Hand-over after the visit: the customer is a dealer who equips plants that assemble electronics and small appliances. Their screws are still driven by hand, and crossed threads are their main scrap. He wants a floor-standing screw locking machine with two stations and vacuum pickup, so that one operator loads one station while the other is being screwed. He would take 200 a year.

The work, with its fixture, measures up to 150 x 250 mm and weighs up to 10 kg per station. Screw heads end up 25 to 80 mm above the surface that carries the fixture, and nothing stands higher. They start with M2.5 cross-head screws up to 12 mm long, at 0.3 to 1.6 N m. He asks for a reach of 500 mm across, 300 front to back and 100 vertically, at 500 mm/s level and 400 mm/s vertically. A screw may take 5 s, and the bit must return to a taught point within 0.05 mm.

The machine must take their usual screw presenter: 126 wide, 215 long, 155 high, 3 kg. It offers each screw on its centreline, 24 mm behind its front edge and 80 mm above its feet. Bits are the common 4 mm half-moon type, 120 long. The plants have 220 V single phase, with 800 W per machine, and air at 0.4 to 0.6 MPa.

Floor space is 1,300 x 950 mm and height 1,400 mm, including everything that sticks out. Two people roll it between lines on uneven floors, so 170 kg at most, and it must then stand firm. Loading height is 600 to 800 mm. Screws get dropped everywhere. An emergency stop must cut power to all motion, and nothing may sink.

He will pay 9,000 dollars, so we must build it for 6,000.

We are a sheet-metal and machine shop. Our tumbler takes only small pieces, larger edges are ground by hand, and this volume won't pay for moulds.

# The design

I start with what has to move. At each station that is 10 kg of work. The tool is a driver of about 1 kg that must reach both stations and the presenter. I want full speed in 0.1 s, which means 5 m/s².

**One driver, two slides**

Two complete heads would be quickest, but they double the driver, the vertical axis and the cross axis. One head needs about 1.2 s for the longest way out and back, 0.4 s to pick, 0.6 s to go down and up, and 1.6 s for 27 turns at 1,000 rpm. That is about 4 s of the 5 allowed, so the cost aim decides for one head.

A portal that travels over fixed work would move columns, beam and head, about 20 kg, and the operator would load beneath it. Instead the gantry stands still and each station slides fore and aft. The load is then 10 kg plus a 1.2 kg carriage, and the slide brings the carriage's middle 186 mm, and the work's 150 mm, in front of the bit for loading. The stations lie 310 mm apart with the presenter between them. Since the head can't move fore and aft, the presenter's pocket must lie in the plane that the bit sweeps. It stands on a plate on four threaded rods, and set screws in the clips line it up.

**Screws, motors and where the motors go**

Toothed belts would be cheaper axes, but 0.05 mm under load leaves them little margin. I take ball screws of 10 mm lead. 500 mm/s is then 3,000 rpm, the rated speed of a common 100 W servo with 0.32 N m. Using one motor size on all four slides keeps purchasing simple.

For a work slide, 11.2 kg x 5 m/s² is 56 N. With some 15 N of friction that takes 0.13 N m, and spinning up screw, coupling and rotor takes 0.08, so 0.21 in all. The cross slide moves about 10 kg and needs about 0.23. The vertical axis has its hardest job when it presses both sprung tools home: 97 N, or 0.18 N m. All stay under 0.32.

The slides' motors lie in line inside their modules, 579 mm long, which the 650 mm depth allows. Across, that fails: 500 stroke, a 108 carriage and two 18 buffers already fill the 646 mm beam, and a motor in line would push a column beyond the 800 mm table. So the X motor sits behind the beam and drives through a 1:1 belt. The Z motor hangs behind its screw in the same way, which keeps the head low. A 10 mm lead runs backwards under the head's weight, so the Z motor has a power-off brake.

The bit is 178 mm ahead of the cross rails' seat. 97 N there gives 17 N m, which the two rails, 59 mm apart, take as 293 N, or about 150 N per block. The blocks are rated at 11.4 kN.

**Sections, plate and sheet**

The beam milled from solid would start as a 14.7 kg block. Extruded, it weighs about 4.5 kg, with the screw's channel, the chambers and the screw ports already in it. I therefore pay for dies for the beam, columns, slide bodies and covers, and mill only seats, ends and holes. Carriages, bearing blocks, tool plate and brackets are milled from 6061. Cabinet panels and head cover are laser-cut and folded from 1.52 mm steel.

The cabinet is a welded frame of 38.1 mm wide tube. On it lies a steel table, ground to 7.8 mm and levelled on shims. A 16 mm table would add about 33 kg and take the machine to some 183 kg, past the limit. Dowels in the table square the gantry and both slides. At the far dowel each slide body has a slot, so an error in the distance doesn't jam it.

Covers close the two work slides from above, and their carriages reach out through a 7 mm side slot under the cover's skirt. Four castors carry the machine between lines. Four M16 feet then lift it about 2 mm off them.

**Nozzle first, then the bit**

A driver fixed rigidly to the slide would make the vertical axis follow every thread and every tolerance of the work. I let driver and nozzle float separately on one 12 mm miniature rail. The nozzle leads the bit by 5 mm, lands first and gives way by up to 20. The driver gives way by up to 15.

Its two springs have 3.1 N/mm together and are compressed by 5 mm at rest and 20 at the end, so 15 to 62 N. With about 13 N of driver weight the bit presses with 28 to 75 N. The nozzle's pair adds 5 to 22 N. The driver's springs reach about 1,000 MPa at the end of their way, so their fatigue life has yet to be worked out. An inductive sensor halts the descent after 12 mm of driver float.

The bit runs in a brass sleeve with 0.06 mm of play, which also serves as the vacuum seal. The sleeve has 0.3 mm of play all round in its bracket, so the bit centres it before its nut is tightened. The nozzle is stainless steel, with a coned mouth that gathers the screw's head.

**Wiring, assembly and service**

The electrics stand on a backplate 300 mm behind the doors, wired on the bench and lowered in. A rear hatch opens the space behind it. Head cables rise inside the left column and pass through a chain above the beam. Where they come through the table, its slot is 24 mm wide and edged with rubber strip, 1 mm clear of the air tube and the driver's cable. A 20 mm slot would leave them half a millimetre and no room for a strip.

The stop button's two contacts feed a safety relay. It cuts the presenter's 24 V at once and has the PLC stop the driver, brake every slide and close the Z brake. From full speed the slides take 0.1 s to stop. After 0.3 s the relay removes the drives' torque and drops the contactor and the Z brake's supply.

The gantry is built and pinned to the table on the bench, and the table is then lowered onto the cabinet. Slides, Z axis, head cover, tool and cables follow. The head's left side unscrews for grease, sensor and belt, and its leads lie in open notches and stay connected.

**Checked against the brief**

- Two stations, one loaded while the other works: met in layout. The work area has no guard or light curtain, which is the most serious gap and must be settled before sale. Fixed guards must close it off, with a partition between the stations to keep a loading hand from the bit as it picks; the reach round it is to be checked. A light curtain at each station must stop its slide and bar the head while hands are in.
- Work of 150 x 250 mm: met, with 11 mm to the presenter's stand, if the fixture's middle sits 36 mm behind the carriage's.
- 10 kg: met by the drive. Screwing at the far end puts about 11 N m on each slide block, to be checked against its moment rating.
- Heads at 25 to 80 mm: met in height, except beside the presenter. The bit reaches down to 19 mm with 12 mm of float used, and the raised nozzle stands 102 mm up, which leaves 10 over the tallest work with a 12 mm screw. A low screw needs free room beside it, as the nozzle is slim for only its last 29 mm. Does the buyer's work leave that room? At the right station, low screws within about 50 mm of the work's inner edge are missed, because a vacuum tube and the float sensor's lead meet the presenter there. The lead must rise straight from its sensor and an elbow turn the tube to the front, and the lowest screws right at that edge are then to be tried.
- M2.5 x 12: met, passing 7 mm over the presenter's disc.
- 0.3 to 1.6 N m: met by the driver's rating. Whether the thrust prevents cam-out is to be tested.
- Crossed threads: not shown. The driver's controller watches torque and angle, but the limits at which it stops a crossed screw must be set and tried on the buyer's parts.
- Reach 500 x 300 x 100, 500 and 400 mm/s: met, by strokes of just these lengths and at 3,000 and 2,400 rpm from motors rated at 3,000, except over the presenter, where Z must stop at the pick height.
- 5 s a screw: about 4 s by calculation, to be tested.
- 0.05 mm: missed, as the bit has 0.06 mm of play in its sleeve alone. The nozzle, which can be screwed on after the bit, must guide the bit's neck closely near the tip and still let air past, and the result be tested.
- Presenter, bits, 220 V and air: met. The clips leave 128 x 219 mm for the presenter's 126 x 215, the chuck takes 4 mm half-moon bits 120 long, the drives are rated at 220 V and the regulator at 0.4 to 0.6 MPa.
- 800 W: motors, driver and 24 V loads come to 604 W, about 755 W at 80 per cent efficiency. To be measured.
- Size: about 1,125 x 840 x 1,250 mm with the screen swung out, but without guards. They and a taller head cover for the Z brake must keep within 1,300 x 950 x 1,400 mm.
- Mass: 150 kg without guards. They and the other changes may add 20 kg at most, so the finished machine must be weighed.
- Standing firm: met, on four feet. Both slides starting together tip it with about 84 N m, and its weight holds with about 440. Rolling: screwed right up, the feet clear the floor by only about 7 mm, so uneven floors are to be tested. How high are the buyer's steps? Anything above 7 mm calls for taller castors.
- Loading height: met, 699 mm of the 600 to 800 allowed.
- Dropped screws: missed, and to be tested once the openings are closed. The work slides are covered from above, but a screw can bounce into their side slots or enter the beam's 10 mm upper slot. These slots need brushes that yield to the carriages. The left column's cap is open for the cables, about 30 x 28 mm, and leads down to the electrics, so it needs a seal round them. So does the 12 x 38 mm slot in the right column's side, where the screen's cable enters. Behind the beam, a slit grommet with a 6 mm bore closes round the presenter's 5 mm cable, as a 14 mm bore would let screws fall into the cabinet.
- Emergency stop: missed in part. The presenter loses power at once, the slides and the driver after 0.3 s. The level axes have no brakes and could run on to their buffers if their torque went at once. The delay lets the drives stop them in about 25 mm. Should the PLC fail to brake them, they can go 150 mm at full speed before the torque goes, and then on to the buffers. Z could then come down its whole 100 mm under power, as 0.3 s at 400 mm/s is 120 mm. Drives with a monitored safe stop must therefore brake by themselves on the relay's signal, whatever the PLC does. Z is held only as long as its belt is whole. The Z brake must sit on the screw instead of the motor, so that it holds even with a broken belt.
- 6,000 dollars: not costed as a whole. One head, one motor size and the extrusions serve it, and no made piece needs a mould. I estimate the made pieces at 1,700 dollars, of which about 470 is edge work, mostly hand grinding. All else, guards included, must be priced against the remaining 4,300.

Some weak spots remain. Over the presenter only the controller keeps Z from striking it; a switch on the beam must bar Z from going below the pick height there. The float sensor looks at an aluminium ear, which shortens its range from 1.5 to about 0.6 mm. With tolerances that doesn't surely cover its 0.5 mm gap, so the ear needs a steel target, and the gap a test. The screen's elbow swings only 13 degrees each way, to stay clear of the head.

**Before release**

The changes I call for above aren't yet in the model that follows. All of them hold up its release.

design.py (build123d, millimetres) builds the pieces and their assembly, and ends with product, the parts list, where each made piece names the folder of its shop programs. Its other words: bodies: what moves as one, the first standing still; joins: how the copies of a body hold; joints: a tree, each at 0 in the pose drawn; stops: copies that meet at the end of a range; loops: pins that close a linkage; couples: gears, screws, belts and cables; springs: their two ends; cables: drawn only; order: each copy with the way it comes from, and how far; show: about six seconds of the product at work; carries: the load of its use; yearly: how many are made in a year; spec: the ratings, loads, sizes and flows of such a product; drives: what moves each axis; tools: tool points with their payload. Part 1 of 6:

FILE: design.py
"""Floor-standing, two-station screw locking machine with vacuum pickup."""
import math
from contextlib import contextmanager

from build123d import *


# ---------------------------------------------------------------- sizes
# Stock thicknesses
SHEET, SHEET_2, SHEET_3 = 1.52, 1.9, 3.04
PLATE_5, PLATE_6, PLATE_8, PLATE_10, PLATE_16 = 4.76, 6.35, 7.94, 9.53, 15.88
FOLD = 2 * SHEET  # outer radius of a bend in the thin sheet
EDGE_BREAK = 0.3  # taken off the cut edges that a hand meets, where a piece is too large to tumble

# Metric screws: pitch, clearance hole, socket head's diameter, counterbore
PITCH = {3: 0.5, 4: 0.7, 5: 0.8, 6: 1, 8: 1.25, 16: 2}
CLEAR = {3: 3.4, 4: 4.5, 5: 5.5, 6: 6.6, 8: 9}
HEAD = {3: 5.5, 4: 7, 5: 8.5, 6: 10, 8: 13}
BORE = {3: 6.5, 4: 8, 5: 10, 6: 11}
CLINCH_HOLE = {3: 4.2, 4: 5.4, 6: 8.7}
TAPPING_PILOT = 3.2
RIVET_HOLE, RIVET_L, RIVET_SINK = {5: 7, 6: 9}, {5: 12, 6: 16}, 1.5  # countersunk blind rivet nuts
DOWEL_L, DOWEL_IN, DOWEL_FIT = 12, {4: 8, 6: 7}, 0.02  # a dowel's seat is reamed under size by the fit, its mate over size
DOWEL_SLOT_W, DOWEL_SLOT_RUN = 6.04, 2  # the far one of two 6 mm dowels stands in a slot, which takes up the error in their distance
KEY_W, KEY_L, KEY_SEAT = 3, 10, 1.8  # the parallel key of a 100 W servo's 8 mm shaft, and the depth of its seat

# Cabinet
WIDTH, DEPTH = 800, 650
BASE_Z, TABLE_Z = 84, 630
TABLE_T, SHIM = 7.8, 0.5  # the table's top is ground, and shimmed level on the welded frame
TABLE_UNDER = TABLE_Z - TABLE_T
FRAME_TOP = TABLE_UNDER - SHIM
TUBE, TUBE_H, TUBE_WALL, TUBE_R = 38.1, 50.8, 2.1, 3
OPEN_W, OPEN_D = WIDTH - 2 * TUBE, DEPTH - 2 * TUBE
SILL_Z, HEAD_Z = BASE_Z + TUBE_H, FRAME_TOP - TUBE_H
OPEN_H = HEAD_Z - SILL_Z
POST_X = (WIDTH - TUBE) / 2
PANEL_FLANGE = 16
FOOT_INSET, FOOT_D, FOOT_STEM = 24, 84, 16
FOOT_PLATE_L, FOOT_PLATE_W, FOOT_PLATE_INSET = 194, 84, 5
CASTOR_X, CASTOR_Y, CASTOR_HOLES = 255, 42, (74, 45)
CASTOR_H, CASTOR_WHEEL, CASTOR_TRAIL = 74, 63, 30
TABLE_SCREW_X, TABLE_SCREW_Y = (-330, 0, 330), (-250, 0, 250)
FAN_Y, FAN_Z, FAN_HOLES, FAN_BORE = 517, 455, 105, 115  # 120 mm fan
INLET_AT, PORT_AT, REGULATOR_AT = (-305, 230), (-305, 320), (-285, 470)
PORT_HOLE, REGULATOR_HOLES, AIR_AT, SMALL_GROMMET = 16.2, 34, (-345, 440), 16
REAR_AT, REAR_CUT, REAR_LAP = (62, 352), (534, 364), 16  # the hatch in the rear panel

# Console and doors
CONSOLE_TOP, CONSOLE_Z, CONSOLE_OUT, CONSOLE_SLOPE, CONSOLE_RETURN = 620, 513, 113, 58, 22
DEVICE_X, DEVICE_HOLE = (-307, -225, -143, 143, 225, 307), 22.3
USB_X, USB_Z, USB_CUT = 230, 536, (16, 8)
CONSOLE_SCREWS = [(x, 13 - CONSOLE_OUT) for x in (-370, -185, 0, 185, 370)]
DOOR_GAP, DOOR_T, DOOR_WASHER = 2.5, 18, 1.6
DOOR_W = OPEN_W / 2 - DOOR_GAP - 1
DOOR_Z = SILL_Z + DOOR_WASHER
LINTEL_Z = CONSOLE_Z - 3
DOOR_H = LINTEL_Z - DOOR_WASHER - DOOR_Z
PIVOT, PIVOT_IN = 7.5, 10  # hinge pin from the door's face and from its edge
PIVOT_X = OPEN_W / 2 - DOOR_GAP - PIVOT_IN
LOCK_X, LOCK_Z, LOCK_CUT, LOCK_CAM_Z = 56, 310, (22, 84), 28
MULLION_W, MAGNET_AT, CAM_PLAY = 50, (-14, 420), 0.5
TONGUE_Z, TONGUE_H, TONGUE_L, TONGUE_Y = 240, 50, 12, 14.5
DOOR_SWING, DOOR_STOP_REACH, DOOR_STOP_D, DOOR_STOP_L = 95, 75, 20, 14

# Backplate and what it carries
BACK_X, BACK_Y, BACK_TOP, BACK_FLANGE = (-250, 340), 300, 593, 26  # within a forearm's reach of the doors
FLOOR_Z = SILL_Z + SHEET
BACK_SCREW_X, BACK_SCREW_Z, CROSS_H = (-215, 45, 305), 584, 19.05  # the cables pass over the cross rail
DRIVE_AT, DRIVE_HOLES = [(x, 490) for x in (-210, -150, -90, -30)], [(0, -75), (0, 75)]
CONTROLLER_AT, SUPPLY_AT, FILTER_AT, BOARD_AT = (70, 490), (240, 490), (-190, 195), (265, 290)
SUPPLY_HOLES = [(x, y) for x in (-58.5, 58.5) for y in (-38.5, 38.5)]
SUPPLY_PLATE, SUPPLY_PLATE_HOLES = (160, 122), (120, 110)
SUPPLY_WASHER = 0.5  # keeps the supply's screws short of the depth that its base allows
FILTER_HOLES = [(-37.5, 0), (37.5, 0)]
BOARD_L, BOARD_W, BOARD_T, BOARD_LIFT = 110, 72, 1.6, 10
BOARD_HOLES = [(x, y) for x in (-50, 50) for y in (-31, 31)]
BOARD_TERMINALS = [(x, -29) for x in (-32, -14, 4, 26)]  # Y1, Y2, X and head
BOARD_PLUGS = {"24 V in": -40, "PLC": -20, "safety relay": 0, "Z brake": 10, "contactor": 20, "Z drive": 40}  # along the upper edge
DIN_AT, DIN_L, DIN_HOLES = (-25, 290), 430, [(x, 0) for x in (-205, -85, 205)]
DUCT_AT, DUCT_L, DUCT_HOLES = [(45, 375)], 560, [(x, 0) for x in (-250, 0, 250)]
TABLE_DUCT_Y, TABLE_DUCT_L, TABLE_DUCT_HOLES = 112, 100, [(x, 0) for x in (-30, 30)]
EARTH_AT = [(x, 195) for x in (-100, -60, -20, 20)]  # from the inlet, and on to head, table and frame
FRAME_EARTH, TABLE_EARTH_Y, STRAP_X, STRAP_Y, STRAP_Z = (20, 210), 500, 318, 62, 200  # a strap from the floor to each door, beside its hinge

# Profile rails: width, height, waist, hole pitch, screw, counterbore and its depth
RAIL_15 = dict(w=15, h=15, waist=11, pitch=60, screw=4, bore=7.5, sink=5.3)
RAIL_12 = dict(w=12, h=8, waist=10, pitch=25, screw=3, bore=6, sink=4.5)
# Their blocks: top and underside above the rail's seat, width, length, hole pitches, thread depth
BLOCK_15 = dict(top=28, gap=4.3, w=34, long=61.4, steel=39.4, along=26, across=26, deep=5)
BLOCK_12 = dict(top=13, gap=3, w=27, long=45.4, steel=32.4, along=20, across=20, deep=3.5)

# Ball screws, nuts and their supports
LEAD = 10
AXIS_V, FLOOR_V = 34, 8  # screw axis and machined floor above a module's base
SCREW_16 = dict(d=16, journal=12, tail=10, bearing=28, tail_bearing=26, tail_w=8)
SCREW_12 = dict(d=12, journal=10, tail=8, bearing=26, tail_bearing=22, tail_w=7)
NUT_16 = dict(d=16, body=28, long=47, flange=48, flats=40, circle=38, angle=45, screw=5)
NUT_12 = dict(d=12, body=24, long=30, flange=40, flats=30, circle=32, angle=30, screw=4)
NUT_FLANGE, BEARING_W, SHOULDER_BORE = 10, 8, 23
RETAINER, RETAINER_HOLES, NIP = 38, 28, 0.3  # fixed bearings stand proud of their housing by the nip
SERVO, SERVO_PILOT, SERVO_CIRCLE, SERVO_SHAFT = 40, 30, 46, 8  # 40 mm servo flange
SERVO_L, ENCODER_L, BRAKE_L = 50, 19, 31
BELT_C, PULLEY_MID = 76.5, 6.35  # centre distance; a pulley's face to the belt's middle
BELT_SLACK, BELT_TAKE_UP = 6, 1  # a motor's way in its slots
ROTOR_KEY, SCREW_KEY = 16, 6.5  # a key's middle from the motor's flange, and from the screw's end
X_DRIVE_END, Y_DRIVE_END, Z_DRIVE_END = (26, 20), (26, 13), (22.5, 15)  # lengths of the journal and of the 8 mm end
SENSOR_HOLES, FLAG_L, FLAG_W, FLAG_HOLES = 18, 40, 10, (4, 12)
# Polyurethane buffers: diameter, length, thread; each can give 6 mm before metal meets
X_BUFFER, Y_BUFFER, Z_BUFFER = (18, 18, 5), (15, 15, 4), (10, 8, 4)

# Y modules: x along the travel from the body's front end, y across, z up from the table
Y_X, Y_FRONT, Y_L, Y_W, Y_H, Y_STROKE = 155, 28, 560, 122, 66, 300
Y_WALL, Y_WALL_H, Y_COVER_T, Y_SKIRT = 4.5, 48, 3, 11
Y_HOME, Y_AT = 62, 115  # the carriage's middle at the front end, and as drawn
Y_CARRIAGE_L, Y_CARRIAGE_TOP, Y_WING_T, Y_WING_V = 90, 54, 10, (40, 69)
Y_WING_U = Y_W / 2 + 1
Y_RAIL_U, Y_RAIL_L, Y_RAIL_MID = 38, 380, 212
Y_NUT_FACE, Y_BLOCK_A, Y_DOWELS = -21, -3, (25, 405)
Y_PORTS = [(-52, 6.5), (52, 6.5)]
Y_BUFFER_AT, Y_TAIL_SCREW_U, Y_COVER_SCREW_U = [(-47, 45), (47, 45)], 26, 52
Y_BOLTS = [(a, u) for a in (50, 220, 385) for u in (-20, 20)]
Y_HOUSING_A, Y_HOUSING_L, Y_HOUSING_W, Y_HOUSING_TOP = 423, 66, 76, 56
Y_HOUSING_SCREWS = [(a, u) for a in (27, 49) for u in (-30, 30)]
Y_TAIL_T, Y_SENSOR_A, Y_FLAG_U, Y_CABLE_HOLE = 14, 5.5, 47.5, (539, 28, 26)

# Gantry. X module: x along the beam from its middle, y up, z forward from the beam's back
COLUMN_W, COLUMN_D, COLUMN_Y, COLUMN_WALL, COLUMN_CAP = 38, 110, 425, 4, 2
COLUMN_PORTS = [(x, y) for x in (-11, 11) for y in (-47, 47)]
COLUMN_END, COLUMN_DOWEL_Y = 15, -47  # the front and rear walls' thickness, and the dowel in the foot
CABLE_SLOT = (24, 76)  # in the table under each column, with room for an edging strip
X_L, X_W, X_Z, X_STROKE, X_AT = 646, 104, 1014, 500, -46
COLUMN_X = (X_L + COLUMN_W) / 2
BEAM_TOP = X_Z + X_W / 2
COLUMN_H = BEAM_TOP - COLUMN_CAP - TABLE_Z
X_DEPTH, X_WALL, X_WALL_H, X_LEDGE, X_CHANNEL, X_RAIL_U = 91, 4.5, 81, 52, 21, 29.5
X_BACK = COLUMN_Y + X_DEPTH
X_PORTS, X_END_DOWELS = [(u, v) for u in (-43, 43) for v in (11, 38)], [(-31, 48), (31, 48)]
X_COVER_W, X_COVER_T, X_COVER_SCREW_U = 84, 3, 20
X_CARRIAGE_L, X_CARRIAGE_T, X_WING_L, X_WING_T, X_WING_V = 108, 10, 100, 9, 103
X_SPINE_W, X_SPINE_V, X_BUFFER_V = 24, 71, 80.5  # under the carriage, between the guide blocks
X_BLOCK_TOP = X_LEDGE + BLOCK_15["top"]
BLOCK_SPREAD = 63  # between the two blocks on one rail
X_WING_U = (X_W - X_WING_T) / 2
X_WING_SCREWS = [(a, -X_WING_U) for a in (-36, 0, 36)] + [(a, X_WING_U) for a in (0, 36)]  # all clear of the Z rail
X_WING_DOWELS = [(-36, X_WING_U), (27, -X_WING_U)]
X_NUT_FACE, X_NUT_SCREWS = 39.5, (16, 31)
X_SUPPORT_W, X_SUPPORT_TOP, X_SUPPORT_SCREW_U = 40, 54, 14
X_BEARING_A, X_BEARING_L, X_TAIL_A, X_TAIL_L = -292, 20, 310, 12
X_PLATE_A, X_PLATE_SCREW_U, X_PULLEY_A, X_SENSOR_A, X_FLAG_V = -304, 15, -305.5, 14, 64
TRAY_Y, TRAY_SCREWS = (443, 532), [(x, 450) for x in (-280, 0, 280)]

# Head: from the middle of the base plate's lower rear edge, square to the machine
HEAD_Y, HEAD_Z0, Z_STROKE = X_BACK - X_WING_V, 896, 100
COVER_W, COVER_FRONT, COVER_REAR, COVER_R = 106, -71, 167, 40
COVER_BOTTOM, COVER_STEP, COVER_TOP = -SHEET, 223, 349
Z_W = COVER_W - 2 * SHEET
Z_BASE_H, Z_RAIL_U, Z_RAIL_L, Z_RAIL_MID = 316, -24, 240, 139
Z_SCREW_U, Z_SCREW_Y, Z_SUPPORT_H, Z_TAIL_Z, RING_BUFFER_L = 20, -26.5, 20, (2, 14), 18
Z_AT, Z_CARRIAGE_L, Z_CARRIAGE_T = 187, 126, 15.5
Z_BLOCK_Y = -PLATE_10 - BLOCK_15["top"]
Z_NUT_Z = Z_AT + Z_CARRIAGE_L / 2
Z_NUT_SCREWS = [(3, -46.5), (37, -46.5)]
Z_SUPPORT_SCREWS, Z_TAIL_SCREWS = (-0.5, 40.5), (-30, -4)
DECK_SCREWS = [(u, -PLATE_10 / 2) for u in (-42, -14)]
DECK_FRONT_SCREWS = [(Z_SCREW_U + u, -37) for u in (-19, 19)]
Z_SENSOR_Z, Z_FLAG_U, Z_FLAG_Y = 287, -6, -20
RIB_U, RIB_W, RIB_Z, OVERRUN = 22, 8, (126, 200), 10  # the cover's slots outrun the buffers
SHUTTER_W, SHUTTER_Y, SHUTTER_SCREW_Y = 64, -68, -59
COVER_SCREWS = [(-PLATE_10 / 2, 28), (-PLATE_10 / 2, 258), (130, Z_BASE_H + PLATE_8 / 2)]
PANEL_SCREW, PANEL_GAP, CHIN_SCREW = (-30, Z_BASE_H + PLATE_8 / 2), 0.5, (-42, -PLATE_10 / 2)  # the left side comes off
EJECTOR_AT, EJECTOR_HOLES, LID_SCREW_U = (-15, 140), (-25, 25), 30
LEAD_U, LEAD_Y, LEAD_Z, LEAD_HOLE = -33, -61, (278, 297), 14  # vacuum tube and driver's cable
LEAD_NOTCH_U, LEAD_NOTCH_Z = -28, (268, 302)  # they are laid in from the side, plugs and all
WINDOW_W, WINDOW_Z, WINDOW_R = 36, (2, 26), 6  # for the chain's cables, above the shelf
DECK_EARTH = (-24, 106)
HATCH_Y, HATCH_L, HATCH_CUT, HATCH_HOLES = 30, 120, (80, 112), (91, 90)  # over the Z belt

# Tool: from the middle of the tool plate's lower front edge, square to the machine
TOOL_Y, TOOL_Z, TOOL_W, TOOL_H = -79, -15, 56, 215  # the plate runs on below the cover, to carry the nozzle's long block
TOOL_SCREWS, TOOL_DOWELS = (160, 200), [(-RIB_U, 148), (RIB_U, 189)]
FLANGE_U, FLANGE_T, FLANGE_H = TOOL_W / 2 + 0.5, 4.5, 15  # they stiffen the tool plate against the bit's thrust
FLOAT, NOZZLE_FLOAT = 15, 20  # the nozzle leads the bit by the difference
STAGE_RAIL_L, STAGE_Z = 142, (24, 102)  # one rail, and the middles of the nozzle's and the driver's block
BAR_H, BAR_D, BAR_SCREW_U, LEG_L, EAR_U = 8, 12.5, 12, 19, 14.5
BAR_Z, PAD_D, PAD_H = (69, STAGE_RAIL_L), 8, 3
REST_Z = (BAR_H, BAR_Z[0] + BAR_H)  # the seats of the pads that the brackets' ears rest on
EAR_Z = [(rest + PAD_H, bar - LEG_L - stroke) for rest, bar, stroke in zip(REST_Z, BAR_Z, (NOZZLE_FLOAT, FLOAT))]
SPRING_D, SPRING_U, SPRING_Y, POCKET, LEG_POCKET = 9, 21, -6.8, 3, 16
NOZZLE_SPRING = dict(wire=0.7, coils=10, free=45, fitted=POCKET + NOZZLE_FLOAT + LEG_POCKET)  # a pair presses the nozzle on the work with 5 to 22 N
FLOAT_SPRING = dict(wire=0.9, coils=8, free=39, fitted=POCKET + FLOAT + LEG_POCKET)  # a pair and the driver's weight press the bit into the screw with 28 to 75 N
PROBE_D, PROBE_L, PROBE_Z = 5, 25, EAR_Z[1][0] + FLOAT - 3  # the float sensor loses the driver's ear 3 mm before the stop
BRACKET_T, BRACKET_TOP, BIT_Y, BIT_D = 6, 16, -48, 4
SHELF_Z, SHELF_T, SHELF_W = 61, 12, 60
FOOT_Z, FOOT_T, FOOT_W, FOOT_R = -19, 7, 24, 9
DRIVER_W, DRIVER_D, DRIVER_H, DRIVER_PILOT, DRIVER_HOLES = 60, 56, 144, 26, 33
SLEEVE_D, SLEEVE_L, SLEEVE_PORT, NOZZLE_L, NOZZLE_D = 15, 26, 11, 35, 6.5
SLEEVE_SPIGOT, SPIGOT_L, SPIGOT_RELIEF = 10, 13, (8.6, 2)  # M10 x 1
SLEEVE_PLAY = 0.3  # the sleeve centres itself on the bit before its nut is tightened
SLEEVE_CORE, SLEEVE_ROOM, SLEEVE_THREAD = 6.8, 20, 10
SLEEVE_POINT = SLEEVE_CORE / 2 / math.tan(math.radians(70))  # of a 140 degree drill
NOZZLE_COLLAR, NOZZLE_THREAD, NOZZLE_STUD, NOZZLE_RELIEF, NOZZLE_BORE, NOZZLE_RECESS = (11, 6), 8, 8, (6.2, 2), 4.5, (5.1, 1.5)
NOZZLE_MOUTH = 6  # a 60 degree cone that gathers the screw's head
NOZZLE_CONE = NOZZLE_MOUTH / 2 / math.tan(math.radians(30))
FILTER_Y = BIT_Y
FITTING_AXIS, FITTING_REACH = 10, 16  # the elbow's tube above its seat, and its mouth from the thread's axis

# Cable chain 18 x 25
LINK, LINK_H, LINK_W, LINK_TURN, LINK_PLAY = 30, 23, 38, 36, 3
CHAIN_Y, CHAIN_X, LOWER_LINKS, BEND_LINKS, UPPER_LINKS, RESTING_LINKS = 506, -247, 16, 5, 6, 12
CHAIN_Z = BEAM_TOP + SHEET + LINK_H / 2
CHAIN_RISE = LINK / math.sin(math.radians(LINK_TURN / 2))
CHAIN_END_X = CHAIN_X + LINK * (LOWER_LINKS - UPPER_LINKS)
CHAIN_SCREWS, CLAMP_SCREW = [(19, -9.5), (27, -9.5)], (40, -18)
SHELF_TOP = CHAIN_Z + CHAIN_RISE - LINK_H / 2
SHELF_L = 35

# Presenter and its stand
PRESENTER_W, PRESENTER_L, PRESENTER_H, PRESENTER_STEP = 126, 215, 141, (88, 68)
PICK_Y, PICK_BACK, PRESENTER_FEET = HEAD_Y + TOOL_Y + BIT_Y, 24, 8
STAND_Y = PICK_Y - PICK_BACK + PRESENTER_L / 2
STAND_Z, SIDE_PLAY, END_PLAY = 694, 1, 2  # set screws in the clips take up the play
ROD_L, ROD_WAY = 100, 9  # the rods screw through the base and pass the table: 25 down for long screws, 20 up
STAND_W, STAND_L = PRESENTER_W + 2 * SIDE_PLAY, PRESENTER_L + 2 * END_PLAY
STAND_RODS = [(x, y) for x in (-48, 48) for y in (-98, 98)]
STAND_BOLTS = [(x, y) for x in (-30, 30) for y in (-60, 60)]
END_CLIP, SIDE_CLIP, CLIP_H, JACK_Z = 70, 146, 23, 18

# Touch panel, its box and arm
SCREEN_AT, SCREEN_TURN, SCREEN_TILT = (499, 186, 968), -12, -8
BOX_W, BOX_H, BOX_D, PANEL_UP = 238, 212, 60, 11
PANEL_W, PANEL_H, PANEL_CUT = 200, 146.5, (192, 138)  # 7 inch panel
YOKE_H, YOKE_TIP, YOKE_DROP, YOKE_BACK, YOKE_SCREWS = 32, 20, 12, 76, 8
ARM, ARM_Y, ELBOW_X = 31.75, COLUMN_Y + COLUMN_D / 2, 572
ARM_PLATE_SCREWS = [(y, z) for y in (-12, 12) for z in (-32, 32)]
ELBOW_PIN, ELBOW_POCKET = 11, 9  # a pin in a pocket stops the elbow 13 degrees each way, clear of the head

UP, DOWN, LEFT, RIGHT, FRONT, REAR = (0, 0, 1), (0, 0, -1), (-1, 0, 0), (1, 0, 0), (0, -1, 0), (0, 1, 0)
CUT = Mode.SUBTRACT


# ---------------------------------------------------------------- features, used inside a BuildPart
def both(size):
    return (-size / 2, size / 2)


def grid(a, b):
    """The four corners of a hole pattern."""
    return [(x, y) for x in both(a) for y in both(b)]


def slab(x, y, z, mode=Mode.ADD):
    """A box between two values on each axis."""
    with Locations((min(x), min(y), min(z))):
        Box(max(x) - min(x), max(y) - min(y), max(z) - min(z), align=Align.MIN, mode=mode)


def rod(d, start, way, length, mode=Mode.ADD):
    with Locations(Plane(start, z_dir=way)):
        Cylinder(d / 2, length, align=(Align.CENTER, Align.CENTER, Align.MIN), mode=mode)


def taper(d0, d1, start, way, length, mode=Mode.ADD):
    with Locations(Plane(start, z_dir=way)):
        Cone(d0 / 2, d1 / 2, length, align=(Align.CENTER, Align.CENTER, Align.MIN), mode=mode)


def holes(points, way, d, depth):
    with Locations(*[Plane(p, z_dir=way) for p in points]):
        Cylinder(d / 2, depth, align=(Align.CENTER, Align.CENTER, Align.MIN), mode=CUT)


def tapped(points, way, m, depth):
    """Blind threads; the core hole goes three pitches further."""
    holes(points, way, m, depth)
    holes(points, way, round(m - PITCH[m], 1), depth + 3 * PITCH[m])


def counterbored(points, way, m, depth, sink):
    holes(points, way, CLEAR[m], depth)
    holes(points, way, BORE[m], sink)


def countersunk(points, way, m, depth):
    holes(points, way, CLEAR[m], depth)
    for p in points:
        taper(2.24 * m, 0, p, way, 1.12 * m, CUT)


def dowel_seats(points, way, d, depth=None):
    """Reamed holes that dowels are pressed into."""
    holes(points, way, d - DOWEL_FIT, depth or DOWEL_IN[d] + 1)


def dowel_holes(points, way, d, depth):
    """Reamed holes that slip over them."""
    holes(points, way, d + DOWEL_FIT, depth)


def lead_in(d, start, way, size=0.5):
    """The chamfer at the mouth of a bore."""
    taper(d + 2 * size, d, start, way, size, CUT)


def rivet_nut_holes(points, way, m, wall):
    holes(points, way, RIVET_HOLE[m], wall)
    for p in points:
        lead_in(RIVET_HOLE[m], p, way, RIVET_SINK)


def outline(points, plane=Plane.XY):
    """A closed sketch through (x, y) or (x, y, corner radius)."""
    with BuildSketch() as sketch:
        Polygon(*[p[:2] for p in points], align=None)
        for radius in sorted({p[2] for p in points if len(p) > 2}):
            fillet([sketch.vertices().sort_by_distance(p[:2])[0] for p in points if p[2:] == (radius,)], radius)
    return plane * sketch.sketch


def prism(points, plane, length, mode=Mode.ADD):
    extrude(outline(points, plane), amount=length, dir=plane.z_dir, mode=mode)


def oblong(x, y, radius):
    return [(x[0], y[0], radius), (x[1], y[0], radius), (x[1], y[1], radius), (x[0], y[1], radius)]


def mirrored(half):
    """A whole outline from its half at positive x."""
    return half + [(-p[0], *p[1:]) for p in reversed(half)]


def slot(start, end, d, way, depth):
    """A round-ended slot between two centres."""
    run = Vector(end) - Vector(start)
    with BuildSketch() as sketch:
        SlotCenterToCenter(run.length, d)
    extrude(Plane(Vector(start) + run / 2, x_dir=run, z_dir=way) * sketch.sketch, amount=depth, dir=way, mode=CUT)


def key_seat(z):
    """In an 8 mm shaft along z, open toward +x."""
    slot(*[(SERVO_SHAFT / 2, 0, z + end) for end in both(KEY_L - KEY_W)], KEY_W, LEFT, KEY_SEAT)


def folded(line, plane, length, t=SHEET):
    """Sheet bent along its outer line, which turns left; the inner radius is t unless a corner gives its outer one."""
    corners = [Vector(p[:2]) for p in line]
    normals = [Vector(a.Y - b.Y, b.X - a.X).normalized() for a, b in zip(corners, corners[1:])]
    outer, inner = [], []
    for k, corner in enumerate(corners):
        before, after = normals[max(k - 1, 0)], normals[min(k, len(normals) - 1)]
        inside = corner + (before + after) * (t / (1 + before.dot(after)))
        radius = line[k][2] if len(line[k]) > 2 else 2 * t
        bend = 0 < k < len(corners) - 1
        outer.append((corner.X, corner.Y, radius) if bend else (corner.X, corner.Y))
        inner.append((inside.X, inside.Y, radius - t) if bend else (inside.X, inside.Y))
    prism(outer + inner[::-1], plane, length)


def tray(width, height, depth):
    """A panel with its outer face on y = 0 and four flanges toward +y."""
    folded([(-width / 2, depth), (-width / 2, 0), (width / 2, 0), (width / 2, depth)], Plane.XY.offset(FOLD - height / 2), height - 2 * FOLD)
    folded([(depth, height / 2), (0, height / 2), (0, -height / 2), (depth, -height / 2)], Plane.YZ.offset(FOLD - width / 2), width - 2 * FOLD)


def turned(profile, mode=Mode.ADD):
    """A (radius, z) profile revolved about z."""
    revolve(outline(profile, Plane.XZ), axis=Axis.Z, mode=mode)


def hexagon(flats, z, height, mode=Mode.ADD):
    radius = flats / math.sqrt(3)
    prism([(radius * math.cos(k * math.pi / 3), radius * math.sin(k * math.pi / 3)) for k in range(6)], Plane.XY.offset(z), height, mode)


def rail_holes(length, rail):
    count = int((length - 12) // rail["pitch"]) + 1
    return [(k - (count - 1) / 2) * rail["pitch"] for k in range(count)]


def block_holes(block):
    return grid(block["along"], block["across"])


def nut_holes(nut):
    """The four flange screws; the flats face along y."""
    angle = math.radians(nut["angle"])
    return grid(nut["circle"] * math.cos(angle), nut["circle"] * math.sin(angle))


SERVO_HOLES = grid(SERVO_CIRCLE / math.sqrt(2), SERVO_CIRCLE / math.sqrt(2))


# ---------------------------------------------------------------- cabinet
def frame_tube(length, height):
    """A tube along x, centred in x and y, with its underside on z = 0."""
    end = Plane.YZ.offset(-length / 2)
    prism(oblong(both(TUBE), (0, height), TUBE_R), end, length)
    prism(oblong(both(TUBE - 2 * TUBE_WALL), (TUBE_WALL, height - TUBE_WALL), TUBE_R - TUBE_WALL), end, length, CUT)


PIVOTS = [(x, PIVOT - TUBE / 2) for x in (-PIVOT_X, PIVOT_X)]


def make_post():
    with BuildPart() as post:
        frame_tube(FRAME_TOP - BASE_Z, TUBE)
    return post.part


def make_top_front_rail():
    with BuildPart() as rail:
        frame_tube(OPEN_W, TUBE_H)
        rivet_nut_holes([(x, 0, TUBE_H) for x in TABLE_SCREW_X], DOWN, 5, TUBE_WALL)
    return rail.part


def make_top_rear_rail():
    with BuildPart() as rail:
        frame_tube(OPEN_W, TUBE_H)
        rivet_nut_holes([(x, 0, TUBE_H) for x in TABLE_SCREW_X], DOWN, 5, TUBE_WALL)
    return rail.part


def make_cross_rail():
    """Ties the top side rails and carries the backplate."""
    with BuildPart() as rail:
        frame_tube(OPEN_W, CROSS_H)
        rivet_nut_holes([(x, -TUBE / 2, CROSS_H / 2) for x in BACK_SCREW_X], REAR, 5, TUBE_WALL)
    return rail.part


def make_top_side_rail():
    with BuildPart() as rail:
        frame_tube(OPEN_D, TUBE_H)
        rivet_nut_holes([(x, 0, TUBE_H) for x in TABLE_SCREW_Y], DOWN, 5, TUBE_WALL)
    return rail.part


def make_sill():
    with BuildPart() as sill:
        frame_tube(OPEN_W, TUBE_H)
        rivet_nut_holes([(x, y, TUBE_H) for x, y in PIVOTS], DOWN, 5, TUBE_WALL)  # door pivots
    return sill.part


def make_bottom_rear_rail():
    with BuildPart() as rail:
        frame_tube(OPEN_W, TUBE_H)
    return rail.part


def make_bottom_side_rail():
    with BuildPart() as rail:
        frame_tube(OPEN_D, TUBE_H)
    return rail.part


def make_lintel():
    with BuildPart() as lintel:
        frame_tube(OPEN_W, TUBE)
        rivet_nut_holes([(x, y, 0) for x, y in PIVOTS], UP, 5, TUBE_WALL)  # door pivots
    return lintel.part


def make_mullion():
    """The strip that both doors close against."""
    with BuildPart() as mullion:
        slab(both(MULLION_W), (0, PLATE_5), (0, LINTEL_Z - SILL_Z))
        holes([(MAGNET_AT[0], 0, MAGNET_AT[1] - SILL_Z)], REAR, 4, PLATE_5)
    return mullion.part


FOOT_X = WIDTH / 2 - FOOT_INSET
CASTOR_SCREWS = [(CASTOR_X - FOOT_X + x, CASTOR_Y - FOOT_INSET + y) for x, y in grid(*CASTOR_HOLES)]


def make_foot_plate():
    """Carries a levelling foot, at the origin, and a castor."""
    with BuildPart() as plate:
        edge = FOOT_INSET - FOOT_PLATE_INSET
        prism(oblong((edge - FOOT_PLATE_L, edge), (-edge, FOOT_PLATE_W - edge), 4), Plane.XY.offset(-PLATE_8 / 2), PLATE_8)
        holes([(0, 0, PLATE_8 / 2)], DOWN, FOOT_STEM, PLATE_8)
        holes([(x, y, PLATE_8 / 2) for x, y in CASTOR_SCREWS], DOWN, 6, PLATE_8)
    return plate.part


BACK_FOOT_SCREWS = [(x, BACK_Y + BACK_FLANGE - 9) for x in (-170, 0, 170)]


def make_floor():
    """Lies on the bottom rails and is notched for the posts."""
    with BuildPart() as floor:
        x, y, lap = OPEN_W / 2 - 1, TUBE + 1, 13
        prism(mirrored([(x, y - lap), (x, y, 1), (x + lap, y), (x + lap, DEPTH - y), (x, DEPTH - y, 1), (x, DEPTH - y + lap)]), Plane.XY, SHEET)
        holes([(x, y, 0) for x, y in BACK_FOOT_SCREWS], UP, TAPPING_PILOT, SHEET)
    return floor.part


PANEL_Z = (SILL_Z + HEAD_Z) / 2


def make_right_panel():
    with BuildPart() as panel:
        tray(OPEN_D, OPEN_H, PANEL_FLANGE)
        x, z = FAN_Y - DEPTH / 2, FAN_Z - PANEL_Z
        holes([(x, 0, z)], REAR, FAN_BORE, SHEET)
        holes([(x + u, 0, z + v) for u, v in grid(FAN_HOLES, FAN_HOLES)], REAR, CLEAR[4], SHEET)
    return panel.part


def make_left_panel():
    with BuildPart() as panel:
        tray(OPEN_D, OPEN_H, PANEL_FLANGE)
        for x in (60, 140):  # air inlet
            for row in range(8):
                slot((x, 0, 12 * row - 160), (x + 60, 0, 12 * row - 160), 5, REAR, SHEET)
    return panel.part


REAR_SCREWS = [(x, z) for x in (0, *both(REAR_CUT[0] + REAR_LAP)) for z in both(REAR_CUT[1] + REAR_LAP)]


def make_rear_panel():
    """Carries the mains inlet, the serial socket and the air regulator."""
    with BuildPart() as panel:
        tray(OPEN_W, OPEN_H, PANEL_FLANGE)
        x, z = -INLET_AT[0], INLET_AT[1] - PANEL_Z
        prism(oblong((x - 14, x + 14), (z - 24, z + 24), 1.5), Plane.XZ, -SHEET, CUT)  # IEC C14 inlet with switch and fuse
        holes([(x + u, 0, z) for u in both(40)], REAR, CLEAR[3], SHEET)
        holes([(-PORT_AT[0], 0, PORT_AT[1] - PANEL_Z)], REAR, PORT_HOLE, SHEET)
        holes([(-AIR_AT[0], 0, AIR_AT[1] - PANEL_Z)], REAR, SMALL_GROMMET, SHEET)
        holes([(u - REGULATOR_AT[0], 0, REGULATOR_AT[1] - PANEL_Z) for u in both(REGULATOR_HOLES)], REAR, CLINCH_HOLE[4], SHEET)
        x, z = -REAR_AT[0], REAR_AT[1] - PANEL_Z
        prism(oblong([x + u for u in both(REAR_CUT[0])], [z + v for v in both(REAR_CUT[1])], 8), Plane.XZ, -SHEET, CUT)
        holes([(x + u, 0, z + v) for u, v in REAR_SCREWS], REAR, CLINCH_HOLE[4], SHEET)
    return panel.part


def make_rear_hatch():
    """Comes off to reach the fan, the inlet and the cables behind the backplate."""
    with BuildPart() as hatch:
        prism(oblong(*[both(size + 2 * REAR_LAP) for size in REAR_CUT], 4), Plane.XY, SHEET)
        holes([(x, y, 0) for x, y in REAR_SCREWS], UP, CLEAR[4], SHEET)
    return hatch.part


CONSOLE_H = CONSOLE_TOP - CONSOLE_Z
CONSOLE_LINE = [(0, CONSOLE_H), (CONSOLE_SLOPE - CONSOLE_OUT, CONSOLE_H), (-CONSOLE_OUT, CONSOLE_H - CONSOLE_SLOPE)]
SLOPE_MID = (CONSOLE_SLOPE / 2 - CONSOLE_OUT, CONSOLE_H - CONSOLE_SLOPE / 2)
SLOPE_OUT = Vector(0, -1, 1).normalized()


def make_console():
    with BuildPart() as console:
        line = CONSOLE_LINE + [(-CONSOLE_OUT, SHEET), (CONSOLE_RETURN - CONSOLE_OUT, SHEET)]
        folded(line, Plane.YZ.offset(SHEET - WIDTH / 2), WIDTH - 2 * SHEET)
        holes([(x, *SLOPE_MID) for x in DEVICE_X], -SLOPE_OUT, DEVICE_HOLE, 2 * SHEET)
        w, h = USB_CUT
        slab((USB_X - w / 2, USB_X + w / 2), (-CONSOLE_OUT, SHEET - CONSOLE_OUT), (USB_Z - CONSOLE_Z - h / 2, USB_Z - CONSOLE_Z + h / 2), CUT)
        holes([(x, y, SHEET) for x, y in CONSOLE_SCREWS], UP, TAPPING_PILOT, SHEET)
    return console.part


def make_console_cap():
    with BuildPart() as cap:
        top, shoulder, lip = CONSOLE_LINE
        prism([top, (*shoulder, FOLD), (*lip, FOLD), (-CONSOLE_OUT, 0, FOLD), (0, 0)], Plane.YZ, SHEET)
    return cap.part


DOOR_STOP_AT = Vector(PIVOT_X, PIVOT) + Vector(-DOOR_STOP_REACH, -PIVOT - DOOR_STOP_D / 2).rotate(Axis.Z, DOOR_SWING)
DOOR_STOPS = [(side * DOOR_STOP_AT.X, DOOR_STOP_AT.Y) for side in (-1, 1)]


def make_console_floor():
    """Carries the door stops, and comes off to reach the buttons' terminals."""
    with BuildPart() as floor:
        length = WIDTH - 2 * SHEET - 1
        folded([(FOLD - CONSOLE_OUT, 0), (-1, 0), (-1, 14)], Plane.YZ.offset(-length / 2), length, SHEET_2)
        holes([(x, y, 0) for x, y in CONSOLE_SCREWS], UP, CLEAR[4], SHEET_2)
        holes([(x, y, 0) for x, y in DOOR_STOPS], UP, CLEAR[6], SHEET_2)
    return floor.part


DOOR_X = OPEN_W / 2 - DOOR_GAP - DOOR_W / 2


def door_leaf():
    """A leaf about its own middle, with the pivot holes at +x."""
    tray(DOOR_W, DOOR_H, DOOR_T)
    holes([(DOOR_W / 2 - PIVOT_IN, PIVOT, -DOOR_H / 2)], UP, 6.2, DOOR_H)


def make_left_door():
    with BuildPart() as door:
        door_leaf()
    return door.part


def make_right_door():
    with BuildPart() as door:
        door_leaf()
        x, z, (w, h) = LOCK_X - DOOR_X, LOCK_Z - DOOR_Z - DOOR_H / 2, LOCK_CUT
        slot((x, 0, z - (h - w) / 2), (x, 0, z + (h - w) / 2), w, REAR, SHEET)
        middle = TONGUE_Z - DOOR_Z - DOOR_H / 2
        notch = oblong((TONGUE_Y - 0.5, 2 * DOOR_T), [middle + z for z in both(TONGUE_H + 4)], 1)
        prism(notch, Plane.YZ.offset(-DOOR_W / 2), SHEET, CUT)  # for the left door's tongue
    return door.part


def make_door_tongue():
    """Reaches from the left door behind the right one, so that the lock holds both."""
    with BuildPart() as tongue:
        low, high = both(TONGUE_H)
        prism([(0, low), (TONGUE_L, low, 3), (TONGUE_L, high, 3), (0, high)], Plane.XZ, -SHEET_3)
    return tongue.part


TABLE_SCREWS = [(x, y) for x in TABLE_SCREW_X for y in (TUBE / 2, DEPTH - TUBE / 2)] + [(x, DEPTH / 2 + y) for x in (-POST_X, POST_X) for y in TABLE_SCREW_Y]
COLUMN_BOLTS = [(side * COLUMN_X + x, COLUMN_Y + COLUMN_D / 2 + y) for side in (-1, 1) for x, y in COLUMN_PORTS]
Y_START = Y_FRONT + PLATE_10
GROMMET_AT, GROMMET_HOLE = (0, 540), 20
TABLE_DUCT_SCREWS, TABLE_EARTH = [(Y_X, TABLE_DUCT_Y + y) for y, _ in TABLE_DUCT_HOLES], (-Y_X, TABLE_EARTH_Y)  # under the Y modules
GANTRY_DOWELS = [(x, COLUMN_Y + COLUMN_D / 2 + COLUMN_DOWEL_Y) for x in (-COLUMN_X, COLUMN_X)]
MODULE_DOWELS = [(x, Y_START + a) for x in (-Y_X, Y_X) for a in Y_DOWELS]


def make_table():
    with BuildPart() as table:
        prism(oblong(both(WIDTH), (0, DEPTH), 2), Plane.XY.offset(-TABLE_T), TABLE_T)
        countersunk([(x, y, 0) for x, y in TABLE_SCREWS], DOWN, 5, TABLE_T)
        holes([(x, y, 0) for x, y in COLUMN_BOLTS], DOWN, CLEAR[8], TABLE_T)
        holes([(x - u, Y_START + a, 0) for x in (-Y_X, Y_X) for a, u in Y_BOLTS], DOWN, 6, TABLE_T)
        dowel_seats([(x, y, 0) for x, y in GANTRY_DOWELS + MODULE_DOWELS], DOWN, 6, TABLE_T)  # they square the axes
        holes([(x, STAND_Y + y, 0) for x, y in STAND_BOLTS], DOWN, 6, TABLE_T)
        holes([(x, STAND_Y + y, 0) for x, y in STAND_RODS], DOWN, ROD_WAY, TABLE_T)
        a, u, d = Y_CABLE_HOLE
        holes([(x - u, Y_START + a, 0) for x in (-Y_X, Y_X)], DOWN, d, TABLE_T)
        holes([(*GROMMET_AT, 0)], DOWN, GROMMET_HOLE, TABLE_T)
        holes([(x, y, 0) for x, y in TABLE_DUCT_SCREWS + [TABLE_EARTH]], DOWN, 4, TABLE_T)
        for x in (-COLUMN_X, COLUMN_X):  # the cables inside the columns
            slot(*[(x, COLUMN_Y + COLUMN_D / 2 + y, 0) for y in both(CABLE_SLOT[1] - CABLE_SLOT[0])], CABLE_SLOT[0], DOWN, TABLE_T)
    return table.part


def spread(centres, pattern):
    return [(x + u, z + v) for x, z in centres for u, v in pattern]


DRIVE_SCREWS, SUPPLY_SCREWS = spread(DRIVE_AT + [CONTROLLER_AT], DRIVE_HOLES), spread([SUPPLY_AT], grid(*SUPPLY_PLATE_HOLES))
LUG_SCREWS, DUCT_SCREWS = spread([FILTER_AT], FILTER_HOLES) + spread([DIN_AT], DIN_HOLES) + EARTH_AT, spread(DUCT_AT, DUCT_HOLES)
BACK_NUTS = DRIVE_SCREWS + SUPPLY_SCREWS + LUG_SCREWS + DUCT_SCREWS


def make_backplate():
    """Its front face lies on y = 0 and its foot on z = 0."""
    with BuildPart() as plate:
        line = [(0, BACK_TOP - FLOOR_Z), (0, 0), (BACK_FLANGE, 0)]
        folded(line, Plane.YZ.offset(BACK_X[0]), BACK_X[1] - BACK_X[0], SHEET_2)
        for points, d in ((BACK_NUTS, CLINCH_HOLE[4]), (spread([SUPPLY_AT], SUPPLY_HOLES), 9), (spread([BOARD_AT], BOARD_HOLES), CLINCH_HOLE[3]),
                          ([(x, BACK_SCREW_Z) for x in BACK_SCREW_X], CLEAR[5])):
            holes([(x, 0, z - FLOOR_Z) for x, z in points], REAR, d, SHEET_2)
        holes([(x, y - BACK_Y, 0) for x, y in BACK_FOOT_SCREWS], UP, CLEAR[4], SHEET_2)
    return plate.part


def make_supply_plate():
    """Lets the 24 V supply, which is screwed from behind, be changed from the front."""
    with BuildPart() as plate:
        prism(oblong(both(SUPPLY_PLATE[0]), both(SUPPLY_PLATE[1]), 3), Plane.XY, SHEET_2)
        holes([(x, y, 0) for x, y in SUPPLY_HOLES], UP, CLEAR[3], SHEET_2)
        holes([(x, y, 0) for x, y in grid(*SUPPLY_PLATE_HOLES)], UP, CLEAR[4], SHEET_2)
    return plate.part


def make_interface_board():
    """Collects the sensors and switches the Z brake; every lead ends on it in a keyed plug."""
    with BuildPart() as board:
        slab(both(BOARD_L), both(BOARD_W), (0, BOARD_T))
        holes([(x, y, 0) for x, y in BOARD_HOLES], UP, 3.2, BOARD_T)
    return board.part


# ---------------------------------------------------------------- pieces that the axes share
def fixed_seat():
    """The seat of a pair of 7001 bearings, from x = 0 on, and the screws of the retainer that nips their outer rings."""
    rod(SCREW_16["bearing"], (0, 0, AXIS_V), RIGHT, 2 * BEARING_W, CUT)
    lead_in(SCREW_16["bearing"], (NIP, 0, AXIS_V), RIGHT)
    rod(SHOULDER_BORE, (0, 0, AXIS_V), RIGHT, X_BEARING_L, CUT)
    tapped([(NIP, u, AXIS_V + v) for u, v in grid(RETAINER_HOLES, RETAINER_HOLES)], RIGHT, 3, 6.5)


def make_bearing_retainer():
    with BuildPart() as retainer:
        prism(oblong(both(RETAINER), both(RETAINER), 3), Plane.XY, PLATE_5)
        holes([(0, 0, 0)], UP, SHOULDER_BORE, PLATE_5)
        holes([(x, y, 0) for x, y in grid(RETAINER_HOLES, RETAINER_HOLES)], UP, CLEAR[3], PLATE_5)
    return retainer.part


def make_sensor_flag():
    with BuildPart() as flag:
        prism(oblong((0, FLAG_L), both(FLAG_W), 1), Plane.XY, SHEET)
        holes([(x, 0, 0) for x in FLAG_HOLES], UP, CLEAR[3], SHEET)
    return flag.part


# ---------------------------------------------------------------- Y modules
Y_BLOCK_TOP = FLOOR_V + BLOCK_15["top"]
Y_SEAT = Y_RAIL_U + RAIL_15["w"] / 2 + 0.05  # the shoulder that each rail stands against
Y_RAIL_SCREWS = [(Y_RAIL_MID + a, u) for a in rail_holes(Y_RAIL_L, RAIL_15) for u in (-Y_RAIL_U, Y_RAIL_U)]
Y_BLOCK_SCREWS = [(Y_BLOCK_A + a, side * Y_RAIL_U + u) for side in (-1, 1) for a, u in block_holes(BLOCK_15)]
Y_FLAG_A = Y_CARRIAGE_L / 2 - sum(FLAG_HOLES)
Y_PLATE_STEP = Y_H - Y_SKIRT - 0.5
Y_REAR_BUFFERS = [(-30, 45), (30, 45)]  # they meet the drive housing beside its retainer


def y_body_section():
    """As extruded, with a millimetre of stock on the floor."""
    out, inside, floor = Y_W / 2, Y_W / 2 - Y_WALL, FLOOR_V + 1
    with BuildSketch() as section:
        add(outline(mirrored([(out, 0), (out, 36), (out - 1, 37), (out, 38), (out, Y_WALL_H), (inside, Y_WALL_H), (inside, 11.5), (49, 11.5), (46.5, floor)])))
        with Locations(*Y_PORTS):
            Circle(3.3 / 2, mode=CUT)
    return section.sketch


def make_y_body():
    with BuildPart() as body:
        extrude(Plane.YZ * y_body_section(), amount=Y_L, dir=RIGHT)
        slab((0, Y_L), (-Y_SEAT, Y_SEAT), (FLOOR_V, Y_H), CUT)
        holes([(a, u, FLOOR_V) for a, u in Y_RAIL_SCREWS], DOWN, 4, FLOOR_V)
        holes([(Y_HOUSING_A + a, u, FLOOR_V) for a, u in Y_HOUSING_SCREWS], DOWN, 5, FLOOR_V)
        holes([(a, u, FLOOR_V) for a, u in Y_BOLTS], DOWN, CLEAR[6], FLOOR_V)
        dowel_holes([(Y_DOWELS[0], 0, FLOOR_V)], DOWN, 6, FLOOR_V)
        slot(*[(Y_DOWELS[1] + a, 0, FLOOR_V) for a in both(DOWEL_SLOT_RUN)], DOWEL_SLOT_W, DOWN, FLOOR_V)
        holes([(*Y_CABLE_HOLE[:2], Y_H)], DOWN, Y_CABLE_HOLE[2], Y_H)
        for a, way in ((0, RIGHT), (Y_L, LEFT)):
            holes([(a, u, v) for u, v in Y_PORTS], way, 4, 12)
    return body.part


def y_cover_section():
    out, inside = Y_W / 2, Y_W / 2 - Y_COVER_T
    return outline(mirrored([(out, 0, 1), (out, -Y_SKIRT), (inside, -Y_SKIRT), (inside, -Y_COVER_T)]))


def make_y_cover():
    with BuildPart() as cover:
        extrude(Plane.YZ.offset(-PLATE_10) * y_cover_section(), amount=Y_L + 2 * PLATE_10, dir=RIGHT)
        countersunk([(a, u, 0) for a in (-PLATE_10 / 2, Y_L + PLATE_10 / 2) for u in both(2 * Y_COVER_SCREW_U)], DOWN, 3, Y_COVER_T)
    return cover.part


def make_y_end_plate():
    """The same at both ends; its outer face lies toward -x."""
    with BuildPart() as plate:
        out, inside, top, step = Y_W / 2, Y_W / 2 - Y_COVER_T - 0.3, Y_H - Y_COVER_T, Y_PLATE_STEP
        prism(mirrored([(out, 0), (out, step), (inside, step), (inside, top)]), Plane.YZ, -PLATE_10)
        screws = Y_PORTS + Y_BUFFER_AT + [(u, AXIS_V) for u in both(2 * Y_TAIL_SCREW_U)]
        counterbored([(-PLATE_10, u, v) for u, v in screws], RIGHT, 4, PLATE_10, 4.5)
        tapped([(-PLATE_10 / 2, u, top) for u in both(2 * Y_COVER_SCREW_U)], DOWN, 3, 8)
    return plate.part

def make_y_tail_block():
    """Holds the floating 6000 bearing."""
    with BuildPart() as block:
        slab((0, Y_TAIL_T), both(2 * Y_TAIL_SCREW_U + 12), (FLOOR_V, AXIS_V + 18))
        rod(SCREW_16["tail_bearing"], (0, 0, AXIS_V), RIGHT, Y_TAIL_T, CUT)
        lead_in(SCREW_16["tail_bearing"], (Y_TAIL_T, 0, AXIS_V), LEFT)
        holes([(0, u, AXIS_V) for u in both(2 * Y_TAIL_SCREW_U)], RIGHT, 4, Y_TAIL_T)
    return block.part


def make_y_drive_housing():
    """Fixed bearings at x = 0, a window for the coupling, and the motor's pilot at the far end."""
    with BuildPart() as housing:
        slab((NIP, Y_HOUSING_L), both(Y_HOUSING_W), (FLOOR_V, Y_HOUSING_TOP))
        prism(oblong((X_BEARING_L, Y_HOUSING_L - 10), both(44), 8), Plane.XY, Y_H, CUT)
        fixed_seat()
        rod(SERVO_PILOT + 0.05, (Y_HOUSING_L, 0, AXIS_V), LEFT, 14, CUT)
        lead_in(SERVO_PILOT + 0.05, (Y_HOUSING_L, 0, AXIS_V), LEFT)
        tapped([(Y_HOUSING_L, u, AXIS_V + v) for u, v in SERVO_HOLES], LEFT, 4, 6.5)
        counterbored([(a, u, Y_HOUSING_TOP) for a, u in Y_HOUSING_SCREWS], DOWN, 5, Y_HOUSING_TOP, 30)
        tapped([(Y_SENSOR_A, Y_HOUSING_W / 2, Y_BLOCK_TOP - SHEET / 2 + v) for v in both(SENSOR_HOLES)], FRONT, 3, 6.5)
    return housing.part


def make_y_carriage():
    """Rides on two blocks, carries the ball nut, and reaches round the cover with its wings."""
    with BuildPart() as carriage:
        half, wing, (low, high) = Y_CARRIAGE_L / 2, Y_WING_U, Y_WING_V
        side = [(19.5, 15), (19.5, Y_BLOCK_TOP), (56, Y_BLOCK_TOP), (56, Y_WALL_H + 1), (wing, Y_WALL_H + 1), (wing, low), (wing + Y_WING_T, low),
                (wing + Y_WING_T, high), (wing, high), (wing, Y_CARRIAGE_TOP)]
        prism(mirrored(side), Plane.YZ.offset(-half), Y_CARRIAGE_L)
        prism(oblong((-Y_CARRIAGE_L, Y_NUT_FACE), both(66), 8.5), Plane.XY, Y_H, CUT)  # room for the nut's flange and the tail block
        prism(oblong((Y_NUT_FACE + NUT_16["long"], Y_CARRIAGE_L), both(43), 8.5), Plane.XY, Y_H, CUT)  # and for the retainer
        rod(NUT_16["body"] + 0.2, (Y_NUT_FACE, 0, AXIS_V), RIGHT, Y_CARRIAGE_L, CUT)
        lead_in(NUT_16["body"] + 0.2, (Y_NUT_FACE, 0, AXIS_V), RIGHT)
        tapped([(Y_NUT_FACE, u, AXIS_V + v) for u, v in nut_holes(NUT_16)], RIGHT, 5, 12)
        counterbored([(a, u, Y_CARRIAGE_TOP) for a, u in Y_BLOCK_SCREWS], DOWN, 4, Y_CARRIAGE_TOP - Y_BLOCK_TOP, 6)
        tapped([(Y_FLAG_A + a, Y_FLAG_U, Y_BLOCK_TOP) for a in FLAG_HOLES], UP, 3, 6.5)
        tapped([(half, u, v) for u, v in Y_REAR_BUFFERS], LEFT, 4, 7)
        middles = both(2 * wing + Y_WING_T)
        tapped([(a, u, high) for a in (-35, 0, 35) for u in middles], DOWN, 5, 10)  # the fixture's screws
        dowel_holes([(17.5, u, high) for u in middles], DOWN, 4, 8)  # and its dowels
    return carriage.part


# ---------------------------------------------------------------- gantry
X_RAIL_L = X_L - 6
X_SEAT = X_RAIL_U + RAIL_15["w"] / 2 + 0.05  # the shoulder that each rail stands against
CONDUIT_Z = (250, 276)
X_RAIL_SCREWS = [(a, u) for a in rail_holes(X_RAIL_L, RAIL_15) for u in (-X_RAIL_U, X_RAIL_U)]
X_BLOCKS = [(a, u) for u in (-X_RAIL_U, X_RAIL_U) for a in both(BLOCK_SPREAD)]
X_BLOCK_SCREWS = spread(X_BLOCKS, block_holes(BLOCK_15))
X_SUPPORT_SCREWS = [(a, u) for a in (X_BEARING_A + 6, X_TAIL_A + X_TAIL_L / 2) for u in both(2 * X_SUPPORT_SCREW_U)]
X_PLATE_SCREWS = [(X_PLATE_A + PLATE_10 / 2, u) for u in both(2 * X_PLATE_SCREW_U)]
X_MOTOR_V = AXIS_V - BELT_C
TRAY_END_SCREWS = [(CHAIN_X - x, CHAIN_Y + y) for x, y in CHAIN_SCREWS + [CLAMP_SCREW]]
ARM_Z = SCREEN_AT[2] - YOKE_DROP + ARM
X_MOTOR_SLOT, X_SENSOR_HOLE = (-20, 4, 20), (60, 9)  # in the left column; the slot passes the motor's plugs


def column_section():
    x, y = COLUMN_W / 2, COLUMN_D / 2
    with BuildSketch() as section:
        grooves = [p for at in (-36, 36) for p in ((x, at - 2.5), (x - 1.5, at - 1), (x - 1.5, at + 1), (x, at + 2.5))]
        add(outline(mirrored([(x, -y, 1), *grooves, (x, y, 1)])))
        add(outline(oblong(both(COLUMN_W - 2 * COLUMN_WALL), both(COLUMN_D - 2 * COLUMN_END), 1)), mode=CUT)
        with Locations(*COLUMN_PORTS):
            Circle(6.8 / 2, mode=CUT)
    return section.sketch


def on_column(x, u, v):
    """A point of the beam's section, on a column's wall."""
    return (x, X_DEPTH - COLUMN_D / 2 - v, X_Z - TABLE_Z + u)


def column(side):
    """The column on that side, standing on the origin; the beam is dowelled and bolted to its inner wall."""
    extrude(column_section(), amount=COLUMN_H, dir=UP)
    holes([(x, y, 0) for x, y in COLUMN_PORTS], UP, 8, 24)
    dowel_holes([(0, COLUMN_DOWEL_Y, 0)], UP, 6, 7)
    beam = [on_column(side * COLUMN_W / 2, u, v) for u, v in X_PORTS]
    holes(beam, (-side, 0, 0), CLEAR[6], COLUMN_W)
    holes(beam, (-side, 0, 0), BORE[6], COLUMN_W / 2)
    for mouth in beam:
        lead_in(BORE[6], mouth, (-side, 0, 0), EDGE_BREAK)
    dowel_holes([on_column(-side * COLUMN_W / 2, u, v) for u, v in X_END_DOWELS], (side, 0, 0), 4, COLUMN_WALL)
    tapped([(0, -COLUMN_D / 2, X_Z - TABLE_Z + u) for u in both(2 * X_COVER_SCREW_U)], REAR, 4, 7)


def make_left_column():
    with BuildPart() as post:
        column(-1)
        slot(*[(0, COLUMN_D / 2, X_Z - TABLE_Z + z) for z in X_MOTOR_SLOT[:2]], X_MOTOR_SLOT[2], FRONT, COLUMN_END)
        holes([on_column(COLUMN_W / 2, 0, X_SENSOR_HOLE[0])], LEFT, X_SENSOR_HOLE[1], COLUMN_WALL)
    return post.part


def make_right_column():
    with BuildPart() as post:
        column(1)
        holes([on_column(-COLUMN_W / 2, 0, AXIS_V)], RIGHT, SCREW_16["tail"] + 2.5, COLUMN_WALL)  # room for the ball screw's end
        rivet_nut_holes([(COLUMN_W / 2, y, ARM_Z - TABLE_Z + z) for y, z in ARM_PLATE_SCREWS], LEFT, 6, COLUMN_WALL)
        slot(*[(COLUMN_W / 2, 10, z) for z in CONDUIT_Z], 12, LEFT, COLUMN_WALL)  # the screen's cable
    return post.part


def x_body_section():
    """As extruded, with a millimetre of stock on floor and ledges."""
    out, inside, ledge = X_W / 2, X_W / 2 - X_WALL, X_LEDGE + 1
    with BuildSketch() as section:
        add(outline(mirrored([(out, 0, 1), (out, X_WALL_H), (inside, X_WALL_H), (inside, ledge), (X_CHANNEL, ledge), (X_CHANNEL, FLOOR_V + 1)])))
        for side in (-1, 1):
            room = [(25, 5, 2), (37.5, 5, 2), (37.5, 17, 3), (inside, 17, 2), (inside, 32, 2), (37.5, 32, 3), (37.5, 44, 2), (25, 44, 2)]
            add(outline([(side * u, v, r) for u, v, r in room]), mode=CUT)
        with Locations(*X_PORTS):
            Circle(5 / 2, mode=CUT)
    return section.sketch
